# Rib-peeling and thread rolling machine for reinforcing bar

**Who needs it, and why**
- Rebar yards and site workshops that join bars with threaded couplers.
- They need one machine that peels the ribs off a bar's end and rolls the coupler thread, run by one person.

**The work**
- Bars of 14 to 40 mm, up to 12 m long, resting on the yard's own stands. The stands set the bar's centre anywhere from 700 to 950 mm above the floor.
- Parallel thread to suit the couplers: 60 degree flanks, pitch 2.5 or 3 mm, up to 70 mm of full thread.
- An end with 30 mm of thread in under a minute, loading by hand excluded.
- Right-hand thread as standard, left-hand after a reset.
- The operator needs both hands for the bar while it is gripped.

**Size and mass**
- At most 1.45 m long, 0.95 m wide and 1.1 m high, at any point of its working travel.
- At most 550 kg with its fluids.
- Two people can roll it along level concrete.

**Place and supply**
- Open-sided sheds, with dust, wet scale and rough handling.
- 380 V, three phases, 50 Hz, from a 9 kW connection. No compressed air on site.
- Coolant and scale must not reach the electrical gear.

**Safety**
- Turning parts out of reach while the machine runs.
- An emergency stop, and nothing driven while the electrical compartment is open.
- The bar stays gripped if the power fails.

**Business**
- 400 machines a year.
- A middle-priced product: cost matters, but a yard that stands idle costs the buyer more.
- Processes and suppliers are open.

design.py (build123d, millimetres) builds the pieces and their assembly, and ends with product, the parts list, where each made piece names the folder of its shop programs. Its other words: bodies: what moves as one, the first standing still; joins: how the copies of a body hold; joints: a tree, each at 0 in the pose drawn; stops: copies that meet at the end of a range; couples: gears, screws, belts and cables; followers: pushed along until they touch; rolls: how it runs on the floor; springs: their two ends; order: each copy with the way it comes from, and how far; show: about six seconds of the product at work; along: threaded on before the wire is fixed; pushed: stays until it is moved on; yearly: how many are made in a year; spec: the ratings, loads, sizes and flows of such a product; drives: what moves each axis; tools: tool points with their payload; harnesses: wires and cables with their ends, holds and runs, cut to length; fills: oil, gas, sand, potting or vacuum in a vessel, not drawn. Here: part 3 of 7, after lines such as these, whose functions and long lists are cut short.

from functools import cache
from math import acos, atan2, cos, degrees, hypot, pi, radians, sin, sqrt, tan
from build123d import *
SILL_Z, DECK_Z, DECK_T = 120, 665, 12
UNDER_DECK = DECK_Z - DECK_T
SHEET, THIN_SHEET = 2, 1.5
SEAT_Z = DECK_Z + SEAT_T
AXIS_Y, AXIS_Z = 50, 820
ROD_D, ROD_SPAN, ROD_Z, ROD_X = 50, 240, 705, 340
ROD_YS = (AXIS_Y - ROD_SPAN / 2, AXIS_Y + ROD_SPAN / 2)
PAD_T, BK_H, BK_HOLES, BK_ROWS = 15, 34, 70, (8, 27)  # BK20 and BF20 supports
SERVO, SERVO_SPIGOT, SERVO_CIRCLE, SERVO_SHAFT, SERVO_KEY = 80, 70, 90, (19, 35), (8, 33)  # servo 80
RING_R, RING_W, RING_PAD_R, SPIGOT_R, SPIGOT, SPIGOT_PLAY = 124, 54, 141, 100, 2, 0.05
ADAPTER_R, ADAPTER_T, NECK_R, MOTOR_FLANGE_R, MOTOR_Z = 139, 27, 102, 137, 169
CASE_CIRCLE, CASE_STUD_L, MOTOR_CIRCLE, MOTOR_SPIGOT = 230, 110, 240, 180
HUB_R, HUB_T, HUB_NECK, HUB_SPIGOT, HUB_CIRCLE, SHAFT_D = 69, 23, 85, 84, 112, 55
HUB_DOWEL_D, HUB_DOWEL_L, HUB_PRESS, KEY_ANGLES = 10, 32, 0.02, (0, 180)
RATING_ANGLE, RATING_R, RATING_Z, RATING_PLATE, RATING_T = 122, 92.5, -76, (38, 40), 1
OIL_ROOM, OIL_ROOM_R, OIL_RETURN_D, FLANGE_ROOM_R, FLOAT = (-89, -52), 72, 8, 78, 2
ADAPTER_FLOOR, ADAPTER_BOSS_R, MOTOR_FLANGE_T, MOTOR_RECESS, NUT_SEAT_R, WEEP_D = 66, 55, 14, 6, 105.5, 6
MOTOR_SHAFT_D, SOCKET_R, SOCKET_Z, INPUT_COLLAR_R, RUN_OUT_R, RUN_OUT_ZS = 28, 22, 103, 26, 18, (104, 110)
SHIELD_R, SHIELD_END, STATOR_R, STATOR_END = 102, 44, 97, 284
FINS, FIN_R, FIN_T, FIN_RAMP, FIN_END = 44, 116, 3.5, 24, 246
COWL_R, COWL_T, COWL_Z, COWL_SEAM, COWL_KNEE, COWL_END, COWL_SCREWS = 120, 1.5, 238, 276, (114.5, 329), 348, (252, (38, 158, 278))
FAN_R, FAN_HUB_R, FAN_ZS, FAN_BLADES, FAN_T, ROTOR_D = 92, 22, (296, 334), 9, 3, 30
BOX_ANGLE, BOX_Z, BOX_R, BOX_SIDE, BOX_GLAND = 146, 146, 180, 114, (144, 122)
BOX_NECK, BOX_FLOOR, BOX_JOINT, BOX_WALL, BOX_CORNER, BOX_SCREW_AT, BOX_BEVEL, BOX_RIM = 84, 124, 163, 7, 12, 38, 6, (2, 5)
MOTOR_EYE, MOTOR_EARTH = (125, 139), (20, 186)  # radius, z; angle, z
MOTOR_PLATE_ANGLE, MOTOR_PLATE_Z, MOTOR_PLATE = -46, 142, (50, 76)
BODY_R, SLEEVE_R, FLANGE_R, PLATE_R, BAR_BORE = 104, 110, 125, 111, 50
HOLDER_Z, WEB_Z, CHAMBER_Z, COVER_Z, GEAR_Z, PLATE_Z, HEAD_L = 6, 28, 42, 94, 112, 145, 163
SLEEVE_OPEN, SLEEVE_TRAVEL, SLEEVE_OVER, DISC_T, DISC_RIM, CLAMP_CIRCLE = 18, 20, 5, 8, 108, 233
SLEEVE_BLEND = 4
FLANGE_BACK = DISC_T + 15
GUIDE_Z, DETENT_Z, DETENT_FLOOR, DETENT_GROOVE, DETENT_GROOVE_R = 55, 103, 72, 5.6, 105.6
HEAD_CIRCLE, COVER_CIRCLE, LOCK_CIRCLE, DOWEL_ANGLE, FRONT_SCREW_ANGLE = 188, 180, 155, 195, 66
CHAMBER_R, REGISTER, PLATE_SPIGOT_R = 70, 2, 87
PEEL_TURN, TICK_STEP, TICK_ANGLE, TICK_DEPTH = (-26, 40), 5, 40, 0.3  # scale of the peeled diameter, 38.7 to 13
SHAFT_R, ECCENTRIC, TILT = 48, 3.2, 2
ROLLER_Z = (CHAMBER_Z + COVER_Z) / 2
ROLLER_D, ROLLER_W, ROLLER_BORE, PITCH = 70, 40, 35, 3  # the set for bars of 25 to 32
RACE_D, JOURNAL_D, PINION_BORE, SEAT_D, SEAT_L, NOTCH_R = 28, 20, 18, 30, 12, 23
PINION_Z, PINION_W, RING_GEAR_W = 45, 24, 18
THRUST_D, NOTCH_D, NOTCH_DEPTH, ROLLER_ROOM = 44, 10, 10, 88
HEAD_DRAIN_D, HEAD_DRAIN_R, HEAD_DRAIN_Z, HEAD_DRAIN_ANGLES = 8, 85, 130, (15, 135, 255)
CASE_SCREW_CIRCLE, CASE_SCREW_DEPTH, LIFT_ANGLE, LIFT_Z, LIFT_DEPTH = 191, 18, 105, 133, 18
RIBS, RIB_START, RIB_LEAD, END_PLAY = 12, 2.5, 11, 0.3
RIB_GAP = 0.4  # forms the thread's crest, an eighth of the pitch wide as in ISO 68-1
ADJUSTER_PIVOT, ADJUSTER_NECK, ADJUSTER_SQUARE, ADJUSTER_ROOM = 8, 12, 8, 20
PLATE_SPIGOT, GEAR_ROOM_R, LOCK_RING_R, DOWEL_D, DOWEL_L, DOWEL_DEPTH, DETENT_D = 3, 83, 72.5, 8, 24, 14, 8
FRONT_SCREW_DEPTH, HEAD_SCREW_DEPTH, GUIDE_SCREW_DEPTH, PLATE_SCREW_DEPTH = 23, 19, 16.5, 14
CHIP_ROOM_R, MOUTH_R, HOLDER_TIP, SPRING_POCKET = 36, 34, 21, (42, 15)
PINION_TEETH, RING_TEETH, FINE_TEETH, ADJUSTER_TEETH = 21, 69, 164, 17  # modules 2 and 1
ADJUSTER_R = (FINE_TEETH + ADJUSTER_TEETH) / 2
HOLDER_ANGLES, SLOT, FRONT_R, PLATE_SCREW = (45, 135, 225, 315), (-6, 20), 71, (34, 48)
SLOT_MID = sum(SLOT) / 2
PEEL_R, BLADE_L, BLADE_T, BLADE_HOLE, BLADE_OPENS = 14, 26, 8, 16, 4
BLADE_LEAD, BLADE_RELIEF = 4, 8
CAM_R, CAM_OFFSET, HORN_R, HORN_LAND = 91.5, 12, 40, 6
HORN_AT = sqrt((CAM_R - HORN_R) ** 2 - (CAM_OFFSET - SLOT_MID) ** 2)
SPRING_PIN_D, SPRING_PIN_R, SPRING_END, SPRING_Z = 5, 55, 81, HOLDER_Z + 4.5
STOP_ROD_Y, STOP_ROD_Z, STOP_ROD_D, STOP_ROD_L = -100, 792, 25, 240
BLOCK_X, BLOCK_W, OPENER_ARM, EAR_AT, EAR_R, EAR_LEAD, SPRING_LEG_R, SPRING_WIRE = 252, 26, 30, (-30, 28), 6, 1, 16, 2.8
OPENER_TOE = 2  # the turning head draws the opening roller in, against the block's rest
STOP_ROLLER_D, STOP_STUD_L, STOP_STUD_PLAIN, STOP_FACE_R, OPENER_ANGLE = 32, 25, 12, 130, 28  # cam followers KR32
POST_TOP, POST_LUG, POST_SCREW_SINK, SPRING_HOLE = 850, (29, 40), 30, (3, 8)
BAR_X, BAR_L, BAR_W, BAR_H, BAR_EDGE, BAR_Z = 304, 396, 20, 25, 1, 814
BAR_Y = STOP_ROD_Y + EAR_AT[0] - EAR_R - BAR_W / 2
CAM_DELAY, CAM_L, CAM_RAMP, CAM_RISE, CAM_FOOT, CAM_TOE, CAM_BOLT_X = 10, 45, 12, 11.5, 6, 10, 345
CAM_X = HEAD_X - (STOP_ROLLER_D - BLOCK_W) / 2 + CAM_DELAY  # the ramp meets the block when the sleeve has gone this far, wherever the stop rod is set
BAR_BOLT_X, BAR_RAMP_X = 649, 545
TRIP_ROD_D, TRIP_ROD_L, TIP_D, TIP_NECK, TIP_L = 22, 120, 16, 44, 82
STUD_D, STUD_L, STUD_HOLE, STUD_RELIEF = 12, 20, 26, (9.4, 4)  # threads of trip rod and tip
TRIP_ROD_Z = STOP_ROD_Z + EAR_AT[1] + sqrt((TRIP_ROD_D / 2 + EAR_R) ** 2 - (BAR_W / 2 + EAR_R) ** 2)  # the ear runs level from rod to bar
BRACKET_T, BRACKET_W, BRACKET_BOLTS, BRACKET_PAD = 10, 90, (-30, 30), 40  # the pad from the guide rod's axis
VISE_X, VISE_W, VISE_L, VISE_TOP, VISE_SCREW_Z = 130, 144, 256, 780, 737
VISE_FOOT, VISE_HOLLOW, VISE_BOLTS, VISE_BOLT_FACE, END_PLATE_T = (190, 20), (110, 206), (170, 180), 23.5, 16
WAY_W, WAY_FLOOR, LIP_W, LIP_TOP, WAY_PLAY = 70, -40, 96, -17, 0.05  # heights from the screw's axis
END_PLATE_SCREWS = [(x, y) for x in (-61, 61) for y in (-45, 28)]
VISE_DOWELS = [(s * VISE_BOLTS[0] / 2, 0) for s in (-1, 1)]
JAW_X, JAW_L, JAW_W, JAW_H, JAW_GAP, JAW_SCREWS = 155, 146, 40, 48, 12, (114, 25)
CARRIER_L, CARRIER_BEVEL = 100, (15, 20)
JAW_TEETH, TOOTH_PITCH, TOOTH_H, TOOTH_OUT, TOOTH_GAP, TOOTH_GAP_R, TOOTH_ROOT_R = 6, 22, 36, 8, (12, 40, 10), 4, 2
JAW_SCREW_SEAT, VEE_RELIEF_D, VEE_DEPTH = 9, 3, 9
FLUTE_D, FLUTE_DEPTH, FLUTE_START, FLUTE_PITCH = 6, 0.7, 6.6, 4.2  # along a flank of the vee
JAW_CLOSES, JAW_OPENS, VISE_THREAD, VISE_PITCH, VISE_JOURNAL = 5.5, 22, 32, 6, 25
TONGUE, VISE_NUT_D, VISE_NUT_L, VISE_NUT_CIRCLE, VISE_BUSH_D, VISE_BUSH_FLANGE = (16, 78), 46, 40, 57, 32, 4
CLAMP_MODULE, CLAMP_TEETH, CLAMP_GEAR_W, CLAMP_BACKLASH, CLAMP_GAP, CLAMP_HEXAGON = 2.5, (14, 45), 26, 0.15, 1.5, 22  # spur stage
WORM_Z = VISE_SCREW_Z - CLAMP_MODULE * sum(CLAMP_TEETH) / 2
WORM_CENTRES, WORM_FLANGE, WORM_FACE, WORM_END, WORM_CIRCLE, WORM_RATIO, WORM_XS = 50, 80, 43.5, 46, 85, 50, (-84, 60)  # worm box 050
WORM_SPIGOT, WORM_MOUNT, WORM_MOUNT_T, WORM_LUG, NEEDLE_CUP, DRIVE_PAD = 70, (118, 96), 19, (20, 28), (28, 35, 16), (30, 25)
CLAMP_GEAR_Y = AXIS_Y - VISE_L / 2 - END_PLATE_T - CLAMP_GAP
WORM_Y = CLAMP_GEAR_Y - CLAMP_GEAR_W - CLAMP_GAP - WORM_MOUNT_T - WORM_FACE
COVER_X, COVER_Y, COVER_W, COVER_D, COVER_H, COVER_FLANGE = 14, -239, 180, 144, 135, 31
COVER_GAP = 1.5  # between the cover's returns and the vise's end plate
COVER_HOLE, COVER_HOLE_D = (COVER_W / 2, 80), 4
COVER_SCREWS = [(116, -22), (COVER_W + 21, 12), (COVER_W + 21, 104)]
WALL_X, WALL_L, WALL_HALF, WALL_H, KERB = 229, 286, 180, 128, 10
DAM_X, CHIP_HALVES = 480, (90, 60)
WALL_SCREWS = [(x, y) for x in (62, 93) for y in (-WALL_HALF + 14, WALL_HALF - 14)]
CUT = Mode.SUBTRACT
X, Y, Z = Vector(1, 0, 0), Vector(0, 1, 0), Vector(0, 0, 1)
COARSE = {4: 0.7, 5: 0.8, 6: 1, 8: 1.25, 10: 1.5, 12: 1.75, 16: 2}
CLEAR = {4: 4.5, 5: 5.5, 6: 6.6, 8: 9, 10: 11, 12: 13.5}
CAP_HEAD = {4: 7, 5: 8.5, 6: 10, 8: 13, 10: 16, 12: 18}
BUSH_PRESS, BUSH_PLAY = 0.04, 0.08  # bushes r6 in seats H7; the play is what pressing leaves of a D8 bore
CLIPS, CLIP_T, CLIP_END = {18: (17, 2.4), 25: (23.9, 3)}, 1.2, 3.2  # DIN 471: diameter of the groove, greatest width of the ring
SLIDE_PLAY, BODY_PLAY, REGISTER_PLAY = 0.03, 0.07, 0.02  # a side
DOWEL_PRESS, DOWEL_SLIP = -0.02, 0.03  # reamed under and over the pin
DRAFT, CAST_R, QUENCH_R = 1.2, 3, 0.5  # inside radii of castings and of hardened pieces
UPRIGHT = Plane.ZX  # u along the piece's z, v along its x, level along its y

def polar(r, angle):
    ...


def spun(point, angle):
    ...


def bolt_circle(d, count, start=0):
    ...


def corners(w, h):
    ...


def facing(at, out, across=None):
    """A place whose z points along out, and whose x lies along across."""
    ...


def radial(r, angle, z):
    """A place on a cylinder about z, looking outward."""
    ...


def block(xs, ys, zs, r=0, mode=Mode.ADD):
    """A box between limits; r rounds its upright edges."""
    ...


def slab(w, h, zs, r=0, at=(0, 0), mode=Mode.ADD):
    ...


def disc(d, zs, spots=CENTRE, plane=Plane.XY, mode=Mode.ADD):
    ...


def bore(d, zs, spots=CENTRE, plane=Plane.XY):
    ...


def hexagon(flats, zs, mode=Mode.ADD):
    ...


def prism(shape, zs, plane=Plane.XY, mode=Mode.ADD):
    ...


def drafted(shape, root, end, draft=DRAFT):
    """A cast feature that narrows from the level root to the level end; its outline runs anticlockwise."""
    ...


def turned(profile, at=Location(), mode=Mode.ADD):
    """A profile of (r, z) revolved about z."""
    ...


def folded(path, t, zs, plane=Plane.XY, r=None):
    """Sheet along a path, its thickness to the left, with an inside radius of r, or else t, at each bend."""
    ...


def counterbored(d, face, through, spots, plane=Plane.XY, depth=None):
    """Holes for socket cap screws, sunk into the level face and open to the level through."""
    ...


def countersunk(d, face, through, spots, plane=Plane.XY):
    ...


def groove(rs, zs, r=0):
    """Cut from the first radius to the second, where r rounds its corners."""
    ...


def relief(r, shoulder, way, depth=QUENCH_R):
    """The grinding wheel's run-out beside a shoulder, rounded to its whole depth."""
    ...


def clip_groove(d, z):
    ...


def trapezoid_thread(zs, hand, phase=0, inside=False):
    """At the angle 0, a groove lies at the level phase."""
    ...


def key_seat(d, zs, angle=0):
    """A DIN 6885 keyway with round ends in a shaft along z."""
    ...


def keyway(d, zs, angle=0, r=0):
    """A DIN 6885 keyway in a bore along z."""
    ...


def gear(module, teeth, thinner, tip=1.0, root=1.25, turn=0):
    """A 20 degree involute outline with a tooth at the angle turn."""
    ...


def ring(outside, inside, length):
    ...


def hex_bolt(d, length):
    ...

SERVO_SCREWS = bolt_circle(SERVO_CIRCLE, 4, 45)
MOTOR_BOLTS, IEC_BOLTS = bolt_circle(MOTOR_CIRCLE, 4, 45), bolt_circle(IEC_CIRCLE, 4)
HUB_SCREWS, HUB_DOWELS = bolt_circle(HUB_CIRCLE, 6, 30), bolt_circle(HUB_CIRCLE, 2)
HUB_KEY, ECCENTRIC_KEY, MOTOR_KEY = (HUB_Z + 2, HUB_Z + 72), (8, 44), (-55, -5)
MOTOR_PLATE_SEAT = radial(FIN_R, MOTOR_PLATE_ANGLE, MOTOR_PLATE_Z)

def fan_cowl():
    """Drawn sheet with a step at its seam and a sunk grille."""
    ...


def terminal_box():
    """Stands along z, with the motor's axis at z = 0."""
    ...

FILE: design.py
def make_motor_case():
    """The flange's face is z = 0; the terminal box looks along +x."""
    spigot, (eye_r, eye_z), (screw_z, screw_angles) = MOTOR_SPIGOT / 2 - REGISTER_PLAY, MOTOR_EYE, COWL_SCREWS
    screws = [radial(FIN_R + 2, *MOTOR_EARTH), *(radial(COWL_R + 0.5, angle, screw_z) for angle in screw_angles)]
    with BuildPart() as p:
        with BuildSketch(Plane.XY.offset(SHIELD_END)):  # cooling fins, which rise from the end shield
            Circle(STATOR_R)
            with PolarLocations(STATOR_R, FINS):
                Rectangle(2 * (FIN_R - STATOR_R), FIN_T)
        extrude(amount=FIN_END - SHIELD_END)
        turned([(SHIELD_R - 3, SHIELD_END), (COWL_R, SHIELD_END), (COWL_R, SHIELD_END + FIN_RAMP)], mode=CUT)
        # flange and the two end shields
        turned([(0, -4), (spigot, -4), (spigot, 0), (MOTOR_FLANGE_R, 0), (MOTOR_FLANGE_R, MOTOR_FLANGE_T, CAST_R), (SHIELD_R, MOTOR_FLANGE_T, 2 * CAST_R),
                (SHIELD_R, SHIELD_END, 2), (0, SHIELD_END)])
        turned([(0, FIN_END), (STATOR_R - 1, FIN_END), (STATOR_R - 1, STATOR_END, 20), (0, STATOR_END)])
        add(fan_cowl())
        add(radial(0, 0, BOX_Z) * terminal_box())
        bore(25, (BOX_SIDE / 2 - BOX_WALL, BOX_SIDE / 2), [BOX_GLAND[::-1]], UPRIGHT)
        # bosses of the earth screw, the cowl screws and the lifting eye, and the pad of the rating plate
        for place in screws:
            disc(11, (-28, 0), plane=Plane(place))
            add(place * hex_bolt(5, 5))
        disc(26, (-eye_r, BOX_WALL - STATOR_R), [(eye_z, 0)], UPRIGHT)
        bore(8, (-eye_r, 16 - eye_r), [(eye_z, 0)], UPRIGHT)
        with BuildSketch(Plane(MOTOR_PLATE_SEAT)):
            RectangleRounded(MOTOR_PLATE[0] + 2, MOTOR_PLATE[1] + 2, CAST_R)
        extrude(amount=-FIN_RAMP)
        bore(CLEAR[12], (0, MOTOR_FLANGE_T), [spun(spot, -BOX_ANGLE) for spot in MOTOR_BOLTS])
        bore(ROTOR_D + 0.1, (-4, STATOR_END))
    return p.part


def make_motor_plate():
    with BuildPart() as p:
        slab(*MOTOR_PLATE, (0, RATING_T), 2)
    return p.part


def make_motor_shaft():
    """With the fan that draws air through the grille and blows it along the fins."""
    with BuildPart() as p:
        disc(MOTOR_SHAFT_D, (-60, 0))  # keyed shaft 28
        disc(ROTOR_D, (0, FAN_ZS[0]))
        key_seat(MOTOR_SHAFT_D, MOTOR_KEY, 90)
        with BuildSketch(Plane.XY.offset(FAN_ZS[0])):
            Circle(FAN_HUB_R)
            with PolarLocations(FAN_R / 2, FAN_BLADES):
                Rectangle(FAN_R - 2, FAN_T)
        extrude(amount=FAN_ZS[1] - FAN_ZS[0])
        disc(2 * FAN_R, (FAN_ZS[0], FAN_ZS[0] + FAN_T))
    return p.part


# ---------------------------------------------------------------- head inside
SHAFT_ANGLES = (0, 120, 240)
SHAFT_SPOTS = [polar(SHAFT_R, a) for a in SHAFT_ANGLES]
NOTCH_SPOTS = [spun((SHAFT_R, s * NOTCH_R), a) for s in (1, -1) for a in SHAFT_ANGLES]  # one set for each hand of thread
HEAD_SCREWS = bolt_circle(HEAD_CIRCLE, 6, 30)
FRONT_SCREWS = [polar(COVER_CIRCLE / 2, a) for a in (FRONT_SCREW_ANGLE, 180, -FRONT_SCREW_ANGLE)]  # between the blade holders, which stay in when rollers are changed
LOCK_SCREWS = bolt_circle(LOCK_CIRCLE, 3, 60)
CLAMP_SCREWS = bolt_circle(CLAMP_CIRCLE, 4)
PLATE_SCREWS = [spun(PLATE_SCREW, a) for a in HOLDER_ANGLES]
SPRING_PINS = [spun((SPRING_PIN_R, SLOT_MID), a) for a in HOLDER_ANGLES]
HEAD_DOWEL = [polar(COVER_CIRCLE / 2, DOWEL_ANGLE)]
CASE_SCREWS = bolt_circle(CASE_SCREW_CIRCLE, 3, 45)  # keep the head closed while it is off the spindle
HEAD_DRAINS, DRAIN_MOUTHS = [polar(HEAD_DRAIN_R, a) for a in HEAD_DRAIN_ANGLES], [radial(BODY_R, a, HEAD_DRAIN_Z) for a in HEAD_DRAIN_ANGLES]
REAR_LIFT, FRONT_LIFT = radial(BODY_R, LIFT_ANGLE, LIFT_Z), radial(FLANGE_R, LIFT_ANGLE, (DISC_T + FLANGE_BACK) / 2)  # for two eye bolts M8
ADJUSTER_SPOT, ADJUSTER_W = [(ADJUSTER_R, 0)], PLATE_Z - GEAR_Z - 0.1
PINION_BACKLASH, FINE_BACKLASH = 0.4, 0.08  # wide at the pinions, as their shafts are tilted
SLEEVE_ENDS = (CHAMBER_Z - REGISTER, COVER_Z + REGISTER)
SLEEVE_NOTCHES, INDEX_DOT = [(0, s * NOTCH_R) for s in (-1, 1)], [(-18.5, 0)]
GUIDE_ANGLES = (90, 270)
GUIDE_SEATS = [radial(BODY_R - 4.5, angle, GUIDE_Z) for angle in GUIDE_ANGLES]
SPANNER_HOLES, PULLER_HOLES = bolt_circle(188, 4, 15), bolt_circle(LOCK_CIRCLE, 3, 20)
INDEX_TICK = [(polar(BODY_R - 8, TICK_ANGLE), polar(BODY_R - 1.5, TICK_ANGLE))]
SCALE_TICKS = [(polar(BODY_R + 1.5, TICK_ANGLE + a), polar(BODY_R + (6 if a % (4 * TICK_STEP) else 10), TICK_ANGLE + a)) for a in range(*PEEL_TURN[::-1], -TICK_STEP)]
HORN_RAMP, SPRING_FLOOR = HORN_LAND + BLADE_OPENS / tan(radians(30)), SPRING_Z + 4.2
BLADE_HALF = (WEB_Z - HOLDER_Z) / 2 - 0.1
BLADE_FLANKS = {lead: Plane((0, 0, BLADE_LEAD - BLADE_HALF), z_dir=Vector(polar(1, 180 - BLADE_RELIEF)).rotate(Axis.Y, -lead)) for lead in (0, 45)}
THRUST_Z = ROLLER_W / 2 + 2
LOCK_RING_Z, LOCK_RING_W = GEAR_Z + RING_GEAR_W, 11
BLADE_Z = (HOLDER_Z + WEB_Z) / 2
PINION_KEY = (PINION_Z + 1, PINION_Z + PINION_W - 1)


def make_flange_plate():
    zs, spigot = (PLATE_Z - PLATE_SPIGOT, HEAD_L), PLATE_SPIGOT_R - SPIGOT_PLAY
    with BuildPart() as p:
        turned([(HUB_SPIGOT / 2, zs[0], -0.5), (spigot, zs[0], -0.5), (spigot, PLATE_Z), (PLATE_R, PLATE_Z, -1), (PLATE_R, HEAD_L, -1), (HUB_SPIGOT / 2, HEAD_L, -1)])
        counterbored(10, *zs, HUB_SCREWS)
        bore(HUB_DOWEL_D + DOWEL_SLIP, zs, HUB_DOWELS)
        bore(CLEAR[10], zs, HEAD_SCREWS)
        bore(16, zs, LOCK_SCREWS)
        bore(ADJUSTER_NECK, zs, ADJUSTER_SPOT)
        bore(ADJUSTER_ROOM, (zs[0], PLATE_Z), ADJUSTER_SPOT)
    return p.part


def make_rear_cover():
    """Carries the rear eccentric sleeves and houses the setting gears."""
    r, spigot, joint = BODY_R - BODY_PLAY, CHAMBER_R - REGISTER_PLAY, SLEEVE_ENDS[1]
    room, recess = GEAR_ROOM_R + SPIGOT_PLAY, PLATE_Z - PLATE_SPIGOT - FLOAT
    with BuildPart() as p:
        turned([(BAR_BORE / 2, COVER_Z, -1), (spigot, COVER_Z, -0.4), (spigot, joint), (r, joint, -0.3), (r, PLATE_Z, -0.5), (PLATE_SPIGOT_R, PLATE_Z, -0.5),
                (PLATE_SPIGOT_R, recess), (room, recess, -0.5), (room, GEAR_Z), (BAR_BORE / 2, GEAR_Z, -0.5)])
        bore(SEAT_D, (COVER_Z, GEAR_Z), SHAFT_SPOTS)
        bore(5, (COVER_Z, COVER_Z + NOTCH_DEPTH), NOTCH_SPOTS)
        bore(CLEAR[10], (COVER_Z, PLATE_Z), HEAD_SCREWS)
        bore(ADJUSTER_ROOM, (GEAR_Z, PLATE_Z), ADJUSTER_SPOT)
        bore(ADJUSTER_PIVOT, (GEAR_Z - ADJUSTER_PIVOT - FLOAT, GEAR_Z), ADJUSTER_SPOT)
        bore(DETENT_D + 0.2, (-BODY_R, -DETENT_FLOOR), [(0, DETENT_Z)], Plane.YZ)
        bore(DOWEL_D + DOWEL_SLIP, (joint, joint + DOWEL_DEPTH), HEAD_DOWEL)
        counterbored(6, PLATE_Z, joint, CASE_SCREWS)
        bore(8, (-LIFT_DEPTH, 0), plane=Plane(REAR_LIFT))
        # drains from the deepest places of the roller pockets and the gear room, which also wash the scale out
        bore(HEAD_DRAIN_D, (joint, HEAD_DRAIN_Z), HEAD_DRAINS)
        for mouth in DRAIN_MOUTHS:
            bore(HEAD_DRAIN_D + 1, (GEAR_ROOM_R - BODY_R - 1, 0), plane=Plane(mouth))
    return p.part

def make_support_sleeve():
    """Both covers are centred in its bore and timed by a dowel."""
    (front, back), r = SLEEVE_ENDS, BODY_R - BODY_PLAY
    with BuildPart() as p:
        turned([(CHAMBER_R, front, -0.4), (r, front, -0.3), (r, back, -0.3), (CHAMBER_R, back, -0.4)])
        bore(ROLLER_ROOM, SLEEVE_ENDS, SHAFT_SPOTS)  # room for the largest rollers
        bore(10, (front, front + FRONT_SCREW_DEPTH), FRONT_SCREWS)
        bore(10 - COARSE[10], SLEEVE_ENDS, FRONT_SCREWS)
        bore(10, (back - HEAD_SCREW_DEPTH, back), HEAD_SCREWS)
        bore(6, (back - CASE_SCREW_DEPTH, back), CASE_SCREWS)
        for zs in ((front, front + DOWEL_DEPTH), (back - DOWEL_DEPTH, back)):
            bore(DOWEL_D + DOWEL_PRESS, zs, HEAD_DOWEL)
        for seat in GUIDE_SEATS:
            bore(10, (-GUIDE_SCREW_DEPTH, 0), plane=Plane(seat))
            bore(CAP_HEAD[10] + 1, (0, 6), plane=Plane(seat))
    return p.part


def make_front_cover():
    """Carries the front eccentric sleeves behind and the four blade holders in front."""
    r, spigot, joint = BODY_R - BODY_PLAY, CHAMBER_R - REGISTER_PLAY, SLEEVE_ENDS[0]
    with BuildPart() as p:
        turned([(CHIP_ROOM_R, HOLDER_Z, -0.5), (FRONT_R, HOLDER_Z, -0.5), (FRONT_R, WEB_Z), (r, WEB_Z, -1), (r, joint, -0.3), (spigot, joint), (spigot, CHAMBER_Z, -0.4),
                (BAR_BORE / 2, CHAMBER_Z, -0.5), (BAR_BORE / 2, WEB_Z, -0.5), (CHIP_ROOM_R, WEB_Z)])
        for angle in HOLDER_ANGLES:
            prism([spun(q, angle) for q in ((HOLDER_TIP, SLOT[0]), (BODY_R, SLOT[0]), (BODY_R, SLOT[1]), (HOLDER_TIP, SLOT[1]))], (HOLDER_Z, WEB_Z), mode=CUT)
        bore(SEAT_D, (CHAMBER_Z - SEAT_L - 0.2, CHAMBER_Z), SHAFT_SPOTS)
        bore(5, (CHAMBER_Z - NOTCH_DEPTH, CHAMBER_Z), NOTCH_SPOTS)
        countersunk(10, WEB_Z, CHAMBER_Z, FRONT_SCREWS)
        bore(DOWEL_D + DOWEL_SLIP, (WEB_Z, CHAMBER_Z), HEAD_DOWEL)
        bore(6, (HOLDER_Z, HOLDER_Z + PLATE_SCREW_DEPTH), PLATE_SCREWS)
    return p.part


def make_front_plate():
    with BuildPart() as p:
        turned([(MOUTH_R, 0, -1.5), (FRONT_R, 0, -0.5), (FRONT_R, HOLDER_Z), (MOUTH_R, HOLDER_Z)])
        countersunk(6, 0, HOLDER_Z, PLATE_SCREWS)
        bore(SPRING_PIN_D + DOWEL_PRESS, (0, HOLDER_Z), SPRING_PINS)
    return p.part


@cache
def make_eccentric_sleeve():
    """Its bore and thrust face are tilted by the helix angle about the roller's middle, which is the origin."""
    seat, tilted, r = COVER_Z - ROLLER_Z, Plane.XY.rotated((TILT, 0, 0)), SEAT_D / 2 - 0.015
    with BuildPart() as p:
        turned([(0, THRUST_Z - 2), (THRUST_D / 2, THRUST_Z - 2), (THRUST_D / 2, seat, -0.3), (r, seat), (r, seat + SEAT_L, -0.8), (0, seat + SEAT_L)])
        relief(r, seat, 1)
        bore(ROLLER_D, (0, THRUST_Z), plane=tilted)
        bore(JOURNAL_D, (0, PINION_Z), plane=tilted)
        bore(NOTCH_D, (0, seat), SLEEVE_NOTCHES)
        bore(2, (0, seat), INDEX_DOT)  # faces inward for a right-hand thread
    return p.part


@cache
def make_eccentric_shaft():
    clip, journal, seat, shoulder = PINION_Z + PINION_W, JOURNAL_D / 2 - 0.02, PINION_BORE / 2 - 0.01, THRUST_Z - END_PLAY / 2
    tip, end = CHAMBER_Z - SEAT_L + 1 - ROLLER_Z, clip + CLIP_END
    with BuildPart() as p:
        turned([(0, tip), (journal, tip, -1), (journal, PINION_Z, -0.2), (seat, PINION_Z), (seat, end, -0.5), (0, end)])
        for s in (-1, 1):
            relief(journal, s * shoulder, s)
        relief(seat, PINION_Z, 1)
        disc(RACE_D, (-shoulder, shoulder), [(0, ECCENTRIC)])
        clip_groove(PINION_BORE, clip)
        for angle in KEY_ANGLES:
            key_seat(PINION_BORE, PINION_KEY, angle)
    return p.part


def thread_roller(number):
    """Annular 60 degree ribs, a third of a pitch further back on each roller; the first ribs lead in."""
    root, end = ROLLER_D / 2 - 0.6 * PITCH, ROLLER_W / 2
    profile = [(ROLLER_BORE / 2, end, -0.4), (ROLLER_BORE / 2, -end, -0.4), (root, -end)]
    for k in range(RIBS):
        z = -end + RIB_START + PITCH * (k + number / 3)
        high = 0.6 * PITCH * min(1, 0.25 + (z + end) / RIB_LEAD)
        foot = (PITCH - RIB_GAP) / 2
        crest = foot - high * tan(radians(30))
        profile += [(root, z - foot), (root + high, z - crest), (root + high, z + crest), (root, z + foot)]
    with BuildPart() as p:
        turned(profile + [(root, end)])
    return p.part


def make_first_roller():
    return thread_roller(0)


def make_second_roller():
    return thread_roller(1)


def make_third_roller():
    return thread_roller(2)


def make_roller_washer():
    return ring(THRUST_D, RACE_D + 0.1, THRUST_Z - ROLLER_W / 2 - 0.1)


@cache
def make_pinion():
    r = PINION_BORE / 2
    with BuildPart() as p:
        prism(gear(2, PINION_TEETH, PINION_BACKLASH), (0, PINION_W))
        turned([(0, 0), (r + 0.2, 0), (r, 0.2), (r, PINION_W), (0, PINION_W)], mode=CUT)
        for angle in KEY_ANGLES:
            keyway(PINION_BORE, (0, PINION_W), angle)
    return p.part


def ring_teeth():
    return gear(2, RING_TEETH, -PINION_BACKLASH, tip=1.2, root=0.85)


def make_ring_gear():
    with BuildPart() as p:
        prism(gear(1, FINE_TEETH, FINE_BACKLASH, turn=180 / FINE_TEETH), (0, RING_GEAR_W))
        prism(ring_teeth(), (0, RING_GEAR_W), mode=CUT)
    return p.part


def make_adjusting_gear():
    """Turned by a key from behind the flange plate."""
    square, pivot = HEAD_L - GEAR_Z, (ADJUSTER_PIVOT - SPIGOT_PLAY) / 2
    with BuildPart() as p:
        prism(gear(1, ADJUSTER_TEETH, FINE_BACKLASH), (0, ADJUSTER_W))
        turned([(0, -ADJUSTER_PIVOT), (pivot, -ADJUSTER_PIVOT, -0.5), (pivot, 0), (0, 0)])
        disc(ADJUSTER_NECK - SPIGOT_PLAY, (ADJUSTER_W, square))
        slab(ADJUSTER_SQUARE, ADJUSTER_SQUARE, (square, square + ADJUSTER_SQUARE))
    return p.part


def make_lock_ring():
    """Three set screws press it on the ring gear; its notch clears the adjusting gear."""
    with BuildPart() as p:
        turned([(LOCK_RING_R, 0, -0.5), (GEAR_ROOM_R, 0, -0.5), (GEAR_ROOM_R, LOCK_RING_W, -0.5), (LOCK_RING_R, LOCK_RING_W, -0.5)])
        bore(ADJUSTER_ROOM + 1, (0, LOCK_RING_W), ADJUSTER_SPOT)
        bore(5, (0, LOCK_RING_W), PULLER_HOLES)
    return p.part


def make_sliding_sleeve():
    """Its slots let the closing roller push it past its shut place, so that only the buffers stop an overrun."""
    end = PLATE_Z - SLEEVE_TRAVEL
    with BuildPart() as p:
        turned([(BODY_R, DISC_T, -0.5), (FLANGE_R, DISC_T, -0.5), (FLANGE_R, FLANGE_BACK, -0.5), (SLEEVE_R, FLANGE_BACK, SLEEVE_BLEND), (SLEEVE_R, end, -1), (BODY_R + 1.5, end),
                (BODY_R, end - 3)])
        for z in (DETENT_Z, DETENT_Z - SLEEVE_OPEN):
            groove((0, DETENT_GROOVE_R), (z - DETENT_GROOVE / 2, z + DETENT_GROOVE / 2))
        with BuildSketch(*(Plane(radial(100, a, GUIDE_Z - (SLEEVE_TRAVEL - SLEEVE_OVER) / 2)) for a in GUIDE_ANGLES)):
            SlotCenterToCenter(SLEEVE_TRAVEL + SLEEVE_OVER, CAP_HEAD[10] + 0.1, rotation=90)
        extrude(amount=12, mode=CUT)
        bore(6, (DISC_T, FLANGE_BACK), CLAMP_SCREWS)
        bore(8, (-LIFT_DEPTH, 0), plane=Plane(FRONT_LIFT))
    return p.part


def engrave(ticks):
    with BuildSketch() as plan:
        for start, end in ticks:
            SlotCenterPoint((Vector(start) + Vector(end)) / 2, end, 1)
    extrude(plan.sketch, TICK_DEPTH, mode=CUT)


def make_cam_disc():
    """Four cams bear on the holders' horns; a pin spanner turns it to set the peeled diameter."""
    with BuildPart() as p:
        turned([(0, 0), (BODY_R - 0.05, 0, -0.3), (BODY_R - 0.05, DISC_T / 2), (DISC_RIM - 0.05, DISC_T / 2, -0.5), (DISC_RIM - 0.05, DISC_T), (0, DISC_T)])
        cam = [Vector(0, CAM_OFFSET) + Vector(polar(CAM_R, a)) for a in (-46, -4, 41)]
        with BuildSketch() as plan:
            with BuildLine():
                for angle in HOLDER_ANGLES:
                    ThreePointArc([spun(q, angle) for q in cam])
                    Line(spun(cam[-1], angle), spun(cam[0], angle + 90))
            make_face()
            fillet(plan.vertices().filter_by(lambda v: hypot(v.X, v.Y) > CAM_R), 4.5)
        extrude(amount=DISC_T, mode=CUT)
        bore(6, (0, DISC_T), SPANNER_HOLES)
        engrave(INDEX_TICK)
    return p.part


def make_clamp_ring():
    with BuildPart() as p:
        turned([(BODY_R, 0, -0.3), (FLANGE_R, 0, -0.5), (FLANGE_R, DISC_T - 0.2), (DISC_RIM, DISC_T - 0.2, -0.5), (DISC_RIM, DISC_T / 2), (BODY_R, DISC_T / 2, -0.5)])
        countersunk(6, 0, DISC_T, CLAMP_SCREWS)
        engrave(SCALE_TICKS)
    return p.part


@cache
def make_blade_holder():
    """Lies along x; its horn steps down behind the cam disc, which lets the blade open."""
    low, (pocket, width) = HORN_R - BLADE_OPENS, SPRING_POCKET
    with BuildPart() as p:
        ys = (SLOT[0] + SLIDE_PLAY, SLOT[1] - SLIDE_PLAY)
        block((HOLDER_TIP, BODY_R), ys, (HOLDER_Z + SLIDE_PLAY, WEB_Z - SLIDE_PLAY))
        block((SPRING_END + 1, BODY_R), ys, (0, DISC_T))
        turned([(0, 0), (HORN_R, 0), (HORN_R, HORN_LAND), (low, HORN_RAMP), (low, WEB_Z), (0, WEB_Z)], Pos(HORN_AT, SLOT_MID) * Rot(0, 0, 180), Mode.INTERSECT)
        block((0, PEEL_R + BLADE_L), (SLOT[0], BLADE_T), (0, WEB_Z), mode=CUT)
        bore(6, (BLADE_T, SLOT[1]), [(BLADE_Z, PEEL_R + BLADE_HOLE)], UPRIGHT)
        block((pocket, SPRING_END), (SLOT_MID - width / 2, SLOT_MID + width / 2), (HOLDER_Z, SPRING_FLOOR), 3.5, CUT)
    return p.part


@cache
def make_blade():
    """The cutting edge lies along z through the origin; the lead edge meets the ribs first."""
    with BuildPart() as p:
        block((0, BLADE_L), (0, BLADE_T), (-BLADE_HALF, BLADE_HALF))
        for flank in BLADE_FLANKS.values():
            split(bisect_by=flank, keep=Keep.BOTTOM)
        countersunk(6, 0, BLADE_T, [(0, BLADE_HOLE)], UPRIGHT)
    return p.part


# ---------------------------------------------------------------- blade stops
OPENER_WAY = Vector(polar(1, OPENER_ANGLE + OPENER_TOE))
OPENER_SEAT = Vector(AXIS_Y - STOP_ROD_Y, AXIS_Z - STOP_ROD_Z, BLOCK_W / 2) - Vector(polar(STOP_FACE_R, OPENER_ANGLE))


def make_stop_rod():
    r = STOP_ROD_D / 2 - 0.02
    with BuildPart() as p:
        turned([(0, -8), (16, -8, -1), (16, 0, -0.5), (r, 0), (r, STOP_ROD_L, -1), (0, STOP_ROD_L)])
    return p.part


def make_stop_block():
    """Swings on the stop rod; its ear rides on trip rod, bar and cam, its arm carries the opening roller."""
    seat, across, ear = Vector(OPENER_SEAT.X, OPENER_SEAT.Y), Z.cross(OPENER_WAY) * 12, Vector(EAR_AT)
    side = Z.cross(ear.normalized()) * EAR_R
    with BuildPart() as p:
        with BuildSketch() as plan:
            Circle(20)
            with Locations(EAR_AT):
                Circle(EAR_R)
            for points in ((-side, ear - side, ear + side, side), (Vector(12, 0), Vector(-10, -10), seat - across - OPENER_WAY * OPENER_ARM, seat - across, seat + across)):
                Polygon(*points, align=None)
            fillet(plan.vertices().filter_by(lambda v: hypot(v.X, v.Y) < 20.1 and abs(v.Y) > 0.1), 7)
        extrude(amount=BLOCK_W)
        chamfer(p.edges().group_by(Axis.Z)[-1], EAR_LEAD)
        bore(STOP_ROD_D, (0, BLOCK_W))
        bore(12, (-OPENER_ARM - 8, 0), plane=Plane(facing(OPENER_SEAT, OPENER_WAY)))  # reamed for the stud's shank, and M12 x 1.5 beyond
        bore(SPRING_HOLE[0], (BLOCK_W - SPRING_HOLE[1], BLOCK_W), [(0, -SPRING_LEG_R)])
    return p.part


def make_block_spring():
    """A torsion spring with an axial leg at each end."""
    length = ROD_X - BLOCK_X - BLOCK_W
    with BuildPart() as p:
        add(ring(2 * SPRING_LEG_R + SPRING_WIRE + 0.2, 2 * SPRING_LEG_R - SPRING_WIRE - 0.2, length))
        disc(SPRING_WIRE, (-6, length + 6), [(0, -SPRING_LEG_R)])
    return p.part


@cache
def make_roller_stud():
    with BuildPart() as p:
        disc(12, (-STOP_STUD_L, 0))
        disc(24, (0, 0.9))
        disc(18, (0, 15))
    return p.part


def make_trip_bar():
    with BuildPart() as p:
        block((0, BAR_L), (-BAR_W / 2, BAR_W / 2), (0, BAR_H))
        fillet(p.edges().filter_by(Axis.X), BAR_EDGE)
        bore(CLEAR[10], (0, BAR_H), [(x - BAR_X, 0) for x in (CAM_BOLT_X, BAR_BOLT_X)])
        bore(8, (0, 18), [(BAR_BOLT_X + x - BAR_X, 0) for x in BRACKET_BOLTS])
        bore(STUD_D, (0, STUD_HOLE), [(0, TRIP_ROD_Z - BAR_Z)], Plane.YZ)
    return p.part


def thread_relief(shoulder):
    d, width = STUD_RELIEF
    groove((STUD_D, d / 2), (shoulder - width, shoulder))


def make_trip_rod():
    """Screwed into the bar's front end; the stop block rests on it while the opening roller stands in the sleeve's way."""
    r = TRIP_ROD_D / 2
    with BuildPart() as p:
        turned([(0, -STUD_L), (STUD_D / 2, -STUD_L, -1.2), (STUD_D / 2, 0), (r, 0, -1), (r, TRIP_ROD_L, -1), (0, TRIP_ROD_L)])
        thread_relief(0)
        bore(STUD_D, (TRIP_ROD_L - STUD_HOLE, TRIP_ROD_L))
    return p.part


def make_bar_tip():
    """The end stud of the trip rod, locked by the long nut."""
    r = TIP_D / 2
    with BuildPart() as p:
        turned([(0, -STUD_L), (STUD_D / 2, -STUD_L, -1.2), (STUD_D / 2, TIP_NECK), (r, TIP_NECK, -0.5), (r, TIP_L, -1), (0, TIP_L)])
        thread_relief(TIP_NECK)
    return p.part


def make_bar_ramp():
    with BuildPart() as p:
        folded([(0, 0), (22, 0), (55, 15), (72, 0), (86, 0)], SHEET, (-BAR_W / 2, BAR_W / 2), Plane.XZ)
    return p.part


def make_trip_cam():
    """Origin on the bar's lower inner edge, where the ramp begins."""
    land = 0.3
    with BuildPart() as p:
        prism([(0, 0), (CAM_L, 0), (CAM_L, CAM_RISE), (CAM_RAMP, CAM_RISE), (0, land)], (-CAM_FOOT, BAR_H))
        prism([(-CAM_TOE, -BAR_W), (CAM_L, -BAR_W), (CAM_L, land), (0, land), (-CAM_TOE, land - CAM_TOE * (CAM_RISE - land) / CAM_RAMP)], (-CAM_FOOT, 0))
        fillet(p.edges().sort_by_distance((CAM_L / 2, 0, 0))[0], QUENCH_R)
        bore(CLEAR[10], (-CAM_FOOT, 0), [(CAM_BOLT_X - CAM_X, -BAR_W / 2)])
    return p.part


def make_bar_bracket():
    """Origin on the pad of the near guide boss."""
    top, out, t = BAR_Z - ROD_Z, BAR_Y - ROD_YS[0] + BRACKET_PAD, BRACKET_T
    with BuildPart() as p:
        folded([(0, -16), (0, top), (out - 14, top)], t, (-BRACKET_W / 2, BRACKET_W / 2), r=1.5 * t)
        bore(CLEAR[10], (-t, 0), [(0, z) for z in BRACKET_BOLTS], Plane.YZ)
        bore(CLEAR[10], (top - t, top), [(0, out)], UPRIGHT)
        bore(CLEAR[8], (top - t, top), [(z, out) for z in BRACKET_BOLTS], UPRIGHT)
    return p.part


# ---------------------------------------------------------------- vise: origin on the screw's axis, under the bar
VISE_SOLE, WAY_TOP, JAW_Z = SEAT_Z - VISE_SCREW_Z, VISE_TOP - VISE_SCREW_Z, AXIS_Z - VISE_SCREW_Z
VISE_NUT_SCREWS = bolt_circle(VISE_NUT_CIRCLE, 4, 45)
WORM_SCREWS = bolt_circle(WORM_CIRCLE, 4, 45)
VISE_PARTING = VISE_SOLE + 13
THREAD_ZS, THREAD_LEAD_IN = (8, VISE_L / 2 - VISE_BUSH_FLANGE - END_PLAY / 2), 2
CARRIER_SCREWS = [(JAW_X - VISE_X + s * JAW_SCREWS[0] / 2, -JAW_GAP / 2 - JAW_SCREWS[1]) for s in (-1, 1)]
JAW_HOLES = [(s * JAW_SCREWS[0] / 2, -JAW_SCREWS[1]) for s in (-1, 1)]
TOOTH_GAP_XS = [TOOTH_PITCH * (k - JAW_TEETH / 2 + 0.75) for k in range(JAW_TEETH)]  # each faces a tooth of the other jaw
TEETH_XS = (TOOTH_GAP_XS[0] - TOOTH_PITCH + TOOTH_GAP[0] / 2, TOOTH_GAP_XS[-1])
FLUTES = [(y - VEE_DEPTH, z) for y, z in (spun((FLUTE_D / 2 - FLUTE_DEPTH, FLUTE_START + k * FLUTE_PITCH), -45) for k in range(4))]
VISE_NIPPLES = [facing((-VISE_W / 2, s * sum(TONGUE) / 2, 15), -X) for s in (-1, 1)]
WORM_MID = CLAMP_GEAR_Y - WORM_Y  # along the clamp pinion, from the face of its teeth
WORM_KEY, WORM_CLIP = (WORM_MID - 35, WORM_MID + 35), WORM_MID + WORM_END + 0.1
HEXAGON_ZS, HEXAGON_THREAD = (AXIS_Y - CLAMP_GEAR_Y, AXIS_Y - CLAMP_GEAR_Y + CLAMP_GEAR_W - 0.5), 22
LUG_TOP, LUG_BOLTS = UNDER_DECK - PAD_T - WORM_Z, [(s * (WORM_MOUNT[0] - WORM_LUG[0]) / 2, WORM_MOUNT_T + 16) for s in (-1, 1)]


def vise_casting(stock=0):
    """A channel on a hollow sole, parted at the web between them; stock lies on sole and top."""
    sole, foot, top = VISE_SOLE - stock, VISE_SOLE + VISE_FOOT[1] + 2, WAY_TOP + stock
    plan = lambda w, length, r: [(s * w / 2, t * length / 2, r) for s, t in ((-1, -1), (1, -1), (1, 1), (-1, 1))]
    with BuildPart() as hollows:
        drafted(plan(*VISE_HOLLOW, 4 * CAST_R), sole, VISE_PARTING - 2, 3)
        fillet(hollows.edges().group_by(Axis.Z)[-1], 5)
        prism([(4 - WAY_W / 2, top), (6 - WAY_W / 2, WAY_FLOOR + 3, 2 * CAST_R), (WAY_W / 2 - 6, WAY_FLOOR + 3, 2 * CAST_R), (WAY_W / 2 - 4, top)], (-VISE_L, VISE_L), Plane.XZ)
        for s in (-1, 1):  # over the feet
            prism([(s * (VISE_W / 2 + 1 - (top - foot) * tan(radians(DRAFT))), top), (s * (VISE_W / 2 + 1), foot, 2 * CAST_R), (s * VISE_W, foot), (s * VISE_W, top)],
                  (-VISE_L, VISE_L), Plane.XZ)
    with BuildPart() as p:
        for end in (sole, top):
            drafted(plan(VISE_FOOT[0] + 2, VISE_L + 10, CAST_R + 1), VISE_PARTING, end)
        add(hollows.part, mode=CUT)
    return p.part


def make_vise_body():
    ys, foot = (-VISE_L / 2, VISE_L / 2), VISE_SOLE + VISE_FOOT[1]
    half = [(WAY_W / 2, WAY_TOP), (WAY_W / 2, LIP_TOP), (LIP_W / 2, LIP_TOP), (LIP_W / 2, WAY_FLOOR)]
    with BuildPart() as p:
        add(vise_casting())
        slab(2 * VISE_W, VISE_L, (VISE_SOLE, WAY_TOP), mode=Mode.INTERSECT)
        prism(half + [(-u, v) for u, v in half[::-1]], ys, Plane.XZ, CUT)
        bore(CLEAR[12], (VISE_SOLE, foot), corners(*VISE_BOLTS))
        bore(VISE_BOLT_FACE, (foot, WAY_TOP), corners(*VISE_BOLTS))
        bore(DOWEL_D + DOWEL_SLIP, (VISE_SOLE, WAY_TOP), VISE_DOWELS)
        for end in ys:
            bore(10, (end, end * (1 - 48 / VISE_L)), END_PLATE_SCREWS, Plane.XZ)
        for nipple in VISE_NIPPLES:
            for d, zs in ((6, (-10, 0)), (5, ((WAY_W - VISE_W) / 2, 0))):
                bore(d, zs, plane=Plane(nipple))
    return p.part


@cache
def make_near_carrier():
    face, top, mid, (bevel_y, bevel_z) = -JAW_GAP / 2, JAW_Z + JAW_H / 2, JAW_X - VISE_X, CARRIER_BEVEL
    with BuildPart() as p:
        prism([(face - 2, WAY_TOP), (face - 2, top - JAW_H), (face - JAW_W, top - JAW_H), (face - JAW_W, top), (bevel_y - CARRIER_L, top), (-CARRIER_L, top - bevel_z),
               (-CARRIER_L, WAY_TOP)], (mid - JAW_L / 2, mid + JAW_L / 2), Plane.YZ)
        # tongue and lips in the T-way
        ys = (-TONGUE[1], -TONGUE[0])
        block((WAY_PLAY - WAY_W / 2, WAY_W / 2 - WAY_PLAY), ys, (WAY_FLOOR + 3, WAY_TOP))
        block((1 - LIP_W / 2, LIP_W / 2 - 1), ys, (WAY_FLOOR + 3, LIP_TOP - WAY_PLAY))
        bore(VISE_NUT_D, TONGUE, plane=Plane.XZ)
        bore(6, (TONGUE[1] - 15, TONGUE[1]), VISE_NUT_SCREWS, Plane.XZ)
        bore(8, (top - JAW_H - 16, top - JAW_H), CARRIER_SCREWS)
    return p.part


def make_far_carrier():
    with BuildPart() as p:
        add(make_near_carrier())
        mirror(about=Plane.XZ, mode=Mode.REPLACE)
    return p.part


@cache
def make_jaw():
    """A 90 degree vee, fluted along so that it bites, on teeth that pass between those of the other jaw; origin in the middle of its face."""
    h, xs, (gap, high, deep), mouth = JAW_H / 2, (-JAW_L / 2, JAW_L / 2), TOOTH_GAP, VEE_DEPTH + TOOTH_OUT
    with BuildPart() as p:
        block(xs, (-JAW_W, 0), (-h, h))
        block(TEETH_XS, (0, TOOTH_OUT), (-TOOTH_H / 2, TOOTH_H / 2))
        fillet(p.edges().filter_by(lambda edge: abs(edge.center().Y) < 0.1 and abs(edge.center().X) < xs[1] and abs(edge.center().Z) < h), QUENCH_R)
        prism([(TOOTH_OUT, -mouth), (-VEE_DEPTH, 0), (TOOTH_OUT, mouth)], xs, Plane.YZ, CUT)
        bore(VEE_RELIEF_D, xs, [(VEE_RELIEF_D / 2 - VEE_DEPTH - QUENCH_R, 0)], Plane.YZ)
        for y, z in FLUTES:
            for s in (-1, 1):
                bore(FLUTE_D, xs, [(y, s * z)], Plane.YZ)
        with BuildPart(mode=CUT) as gaps:
            with BuildSketch(Plane.XZ.offset(-TOOTH_OUT)):
                with Locations(*[(x, 0) for x in TOOTH_GAP_XS]):
                    RectangleRounded(gap, high, TOOTH_GAP_R)
            extrude(amount=TOOTH_OUT + deep)
            fillet(gaps.edges().group_by(Axis.Y)[0], TOOTH_ROOT_R)
        bore(CAP_HEAD[8] + 1, (h - JAW_SCREW_SEAT, h), JAW_HOLES)
        fillet(p.edges(Select.LAST).group_by(Axis.Z)[0], QUENCH_R)
        bore(CLEAR[8], (-h, h), JAW_HOLES)
    return p.part


def make_vise_screw():
    """Tr32 x 6, right-handed toward the drive (+z) and left-handed beyond the middle."""
    r, j = VISE_THREAD / 2, VISE_JOURNAL / 2 - 0.02
    near, far = HEXAGON_ZS[1], -VISE_L / 2 - END_PLATE_T
    with BuildPart() as thread:
        turned([(0, THREAD_ZS[0]), *((r, z, -THREAD_LEAD_IN) for z in THREAD_ZS), (0, THREAD_ZS[1])])
        trapezoid_thread(THREAD_ZS, 1)
    with BuildPart() as p:
        add(thread.part)
        mirror(about=Plane.XY)
        turned([(0, far), (j, far, -1), (j, near, -1), (0, near)])
        with BuildSketch(Plane.XY.offset(HEXAGON_ZS[0])):
            Circle(r)
            RegularPolygon((CLAMP_HEXAGON - SPIGOT_PLAY) / 2, 6, major_radius=False, mode=CUT)
        extrude(amount=CLAMP_GEAR_W, mode=CUT)
        bore(10, (near - HEXAGON_THREAD, near))
    return p.part


def make_clamp_wheel():
    with BuildPart() as p:
        prism(gear(CLAMP_MODULE, CLAMP_TEETH[1], CLAMP_BACKLASH, turn=-90), (0, CLAMP_GEAR_W))
        hexagon(CLAMP_HEXAGON, (0, CLAMP_GEAR_W), CUT)
    return p.part


def make_clamp_pinion():
    """The worm box's output shaft; a needle cup next to the teeth takes their load off the box."""
    race, seat, shoulder, end = NEEDLE_CUP[0] / 2 - 0.01, VISE_JOURNAL / 2 - 0.015, WORM_MID - WORM_END, WORM_CLIP + CLIP_END
    with BuildPart() as p:
        prism(gear(CLAMP_MODULE, CLAMP_TEETH[0], CLAMP_BACKLASH), (0, CLAMP_GEAR_W))
        turned([(0, CLAMP_GEAR_W), (race, CLAMP_GEAR_W), (race, shoulder, -0.3), (seat, shoulder), (seat, end, -0.5), (0, end)])  # keyed shaft 25
        relief(race, CLAMP_GEAR_W, 1)
        relief(seat, shoulder, 1)
        clip_groove(VISE_JOURNAL, WORM_CLIP)
        key_seat(VISE_JOURNAL, WORM_KEY)
    return p.part


def vise_nut(hand, phase):
    r, body = (VISE_THREAD - VISE_PITCH) / 2, VISE_NUT_D / 2 - 0.015
    with BuildPart() as p:
        turned([(r, -VISE_NUT_L, -2 * THREAD_LEAD_IN), (body, -VISE_NUT_L, -1), (body, 0), (34, 0, -0.5), (34, 8, -0.5), (r, 8, -2 * THREAD_LEAD_IN)])
        trapezoid_thread((-VISE_NUT_L, 8), hand, phase, inside=True)
        bore(CLEAR[6], (0, 8), VISE_NUT_SCREWS)
    return p.part


def make_right_hand_nut():
    return vise_nut(1, VISE_PITCH / 2)


def make_left_hand_nut():
    return vise_nut(-1, 0)


@cache
def make_vise_end_plate():
    with BuildPart() as p:
        block((-VISE_W / 2, VISE_W / 2), (VISE_SOLE + 1, WAY_TOP - 1), (0, END_PLATE_T), 3)
        bore(VISE_BUSH_D, (0, END_PLATE_T))
        counterbored(10, END_PLATE_T, 0, END_PLATE_SCREWS, depth=10)
    return p.part


@cache
def make_vise_bush():
    with BuildPart() as p:
        disc(42, (-VISE_BUSH_FLANGE, 0))
        disc(VISE_BUSH_D + BUSH_PRESS, (0, END_PLATE_T))
        bore(VISE_JOURNAL + 0.02, (-VISE_BUSH_FLANGE, END_PLATE_T))
    return p.part

def make_worm_box():
    """Worm box 050: the hollow shaft lies along z, the input looks down (-y)."""
    with BuildPart() as p:
        block(WORM_XS, (-60, 60), (-WORM_FACE, WORM_FACE), 10)
        disc(WORM_SPIGOT - 0.03, (-WORM_END, WORM_END))
        disc(62, (-70, -60), [(0, -WORM_CENTRES)], UPRIGHT)
        block((-WORM_CENTRES - SERVO / 2, SERVO / 2 - WORM_CENTRES), (-WORM_FLANGE, -68), (-SERVO / 2, SERVO / 2))
        bore(40.1, (-WORM_END, WORM_END))
        bore(8, (-WORM_FACE, 14 - WORM_FACE), WORM_SCREWS)
        bore(SERVO_SPIGOT, (-WORM_FLANGE, 4 - WORM_FLANGE), [(0, -WORM_CENTRES)], UPRIGHT)
        bore(28.1, (-WORM_FLANGE, 40), [(0, -WORM_CENTRES)], UPRIGHT)
        bore(6, (-WORM_FLANGE, -68), [(u, v - WORM_CENTRES) for u, v in SERVO_SCREWS], UPRIGHT)
        bore(73, (-12.1, 12.1))
    return p.part


def make_worm_wheel():
    with BuildPart() as p:
        disc(40, (-WORM_END, WORM_END))
        disc(71, (-12, 12))
        bore(VISE_JOURNAL, (-WORM_END, WORM_END))
        keyway(VISE_JOURNAL, (-WORM_END, WORM_END))
    return p.part


def make_worm():
    with BuildPart() as p:
        disc(28, (5, WORM_FLANGE + 40))
        bore(SERVO_SHAFT[0], (5, SERVO_SHAFT[1] + 0.2))
        keyway(SERVO_SHAFT[0], (5, SERVO_SHAFT[1]))
    return p.part


def make_worm_box_mount():
    """Carries the worm box on its face z = 0, and hangs by two lugs from the pads under the deck."""
    (w, h), (lug_w, lug_l), t = WORM_MOUNT, WORM_LUG, WORM_MOUNT_T
    with BuildPart() as p:
        slab(w, h, (0, t))
        for x, z in LUG_BOLTS:
            block((x - lug_w / 2, x + lug_w / 2), (-h / 2, LUG_TOP), (t, t + lug_l))
            bore(CLEAR[10], (-h / 2, LUG_TOP), [(z, x)], UPRIGHT)
        bore(WORM_SPIGOT, (0, t - NEEDLE_CUP[2]))  # worm box 050 drive
        bore(NEEDLE_CUP[1] - 0.02, (0, t))  # N6
        counterbored(8, t, 0, WORM_SCREWS)
    return p.part


def make_drive_cover():
    t, bend = THIN_SHEET, 2 * THIN_SHEET
    back, low, side = COVER_D + bend, VISE_TOP - 1 - DECK_Z + COVER_GAP, VISE_X - VISE_W / 2 - COVER_X - COVER_GAP
    with BuildPart() as p:
        folded([(COVER_W + COVER_FLANGE, t), (COVER_W, t), (COVER_W, COVER_H), (0, COVER_H), (0, 0)], t, (-COVER_D, -t), Plane.XZ)
        # two returns close the back round the vise's end plate and keep fingers from the gears
        folded([(back, low), (back, COVER_H), (COVER_D - bend, COVER_H)], t, (bend + t, COVER_W - bend - t), Plane.YZ)
        folded([(side, back), (0, back), (0, COVER_D - bend)], t, (0, low - t))
        bore(CLEAR[6], (0, t), COVER_SCREWS[1:])
        bore(COVER_HOLE_D, (COVER_H - t, COVER_H), [COVER_HOLE])
    return p.part


def make_drive_cover_front():
    t = THIN_SHEET
    with BuildPart() as p:
        folded([(0, COVER_H), (0, t), (-COVER_FLANGE, t)], t, (0, COVER_W), Plane.YZ)
        fillet(p.edges().filter_by(Axis.Y).group_by(Axis.Z)[-1], 2 * t)
        bore(CLEAR[6], (0, t), COVER_SCREWS[:1])
    return p.part


# ---------------------------------------------------------------- coolant
def make_splash_wall():
    """Slides in between the kerbs from the vise end."""
    w, t, knee, feet = WALL_HALF, SHEET, 3 * SHEET, (50, ROD_X - WALL_X - 6)
    with BuildPart() as p:
        folded([(WALL_L, w), (0, w), (0, -w), (WALL_L, -w)], t, (0, WALL_H))
        # foot flanges with bend reliefs, ahead of the rod supports
        block((feet[0] - t, feet[1] + t), (-w, w), (0, knee), mode=CUT)
        folded([(-w, knee + 1), (-w, 0), (24 - w, 0)], t, feet, Plane.YZ)
        folded([(w - 24, 0), (w, 0), (w, knee + 1)], t, feet, Plane.YZ)
        bore(CLEAR[6], (0, t), WALL_SCREWS)
    return p.part


@cache
def make_kerb():
    with BuildPart() as p:
        slab(KERB, KERB, (0, WALL_L))
    return p.part


@cache
def make_cross_kerb():
    """Dams the deck between splash wall and chip opening, so that the coolant runs into the tray."""
    with BuildPart() as p:
        slab(KERB, KERB, (0, WALL_HALF - SHEET - CHIP_HALVES[1] - 0.5))
    return p.part
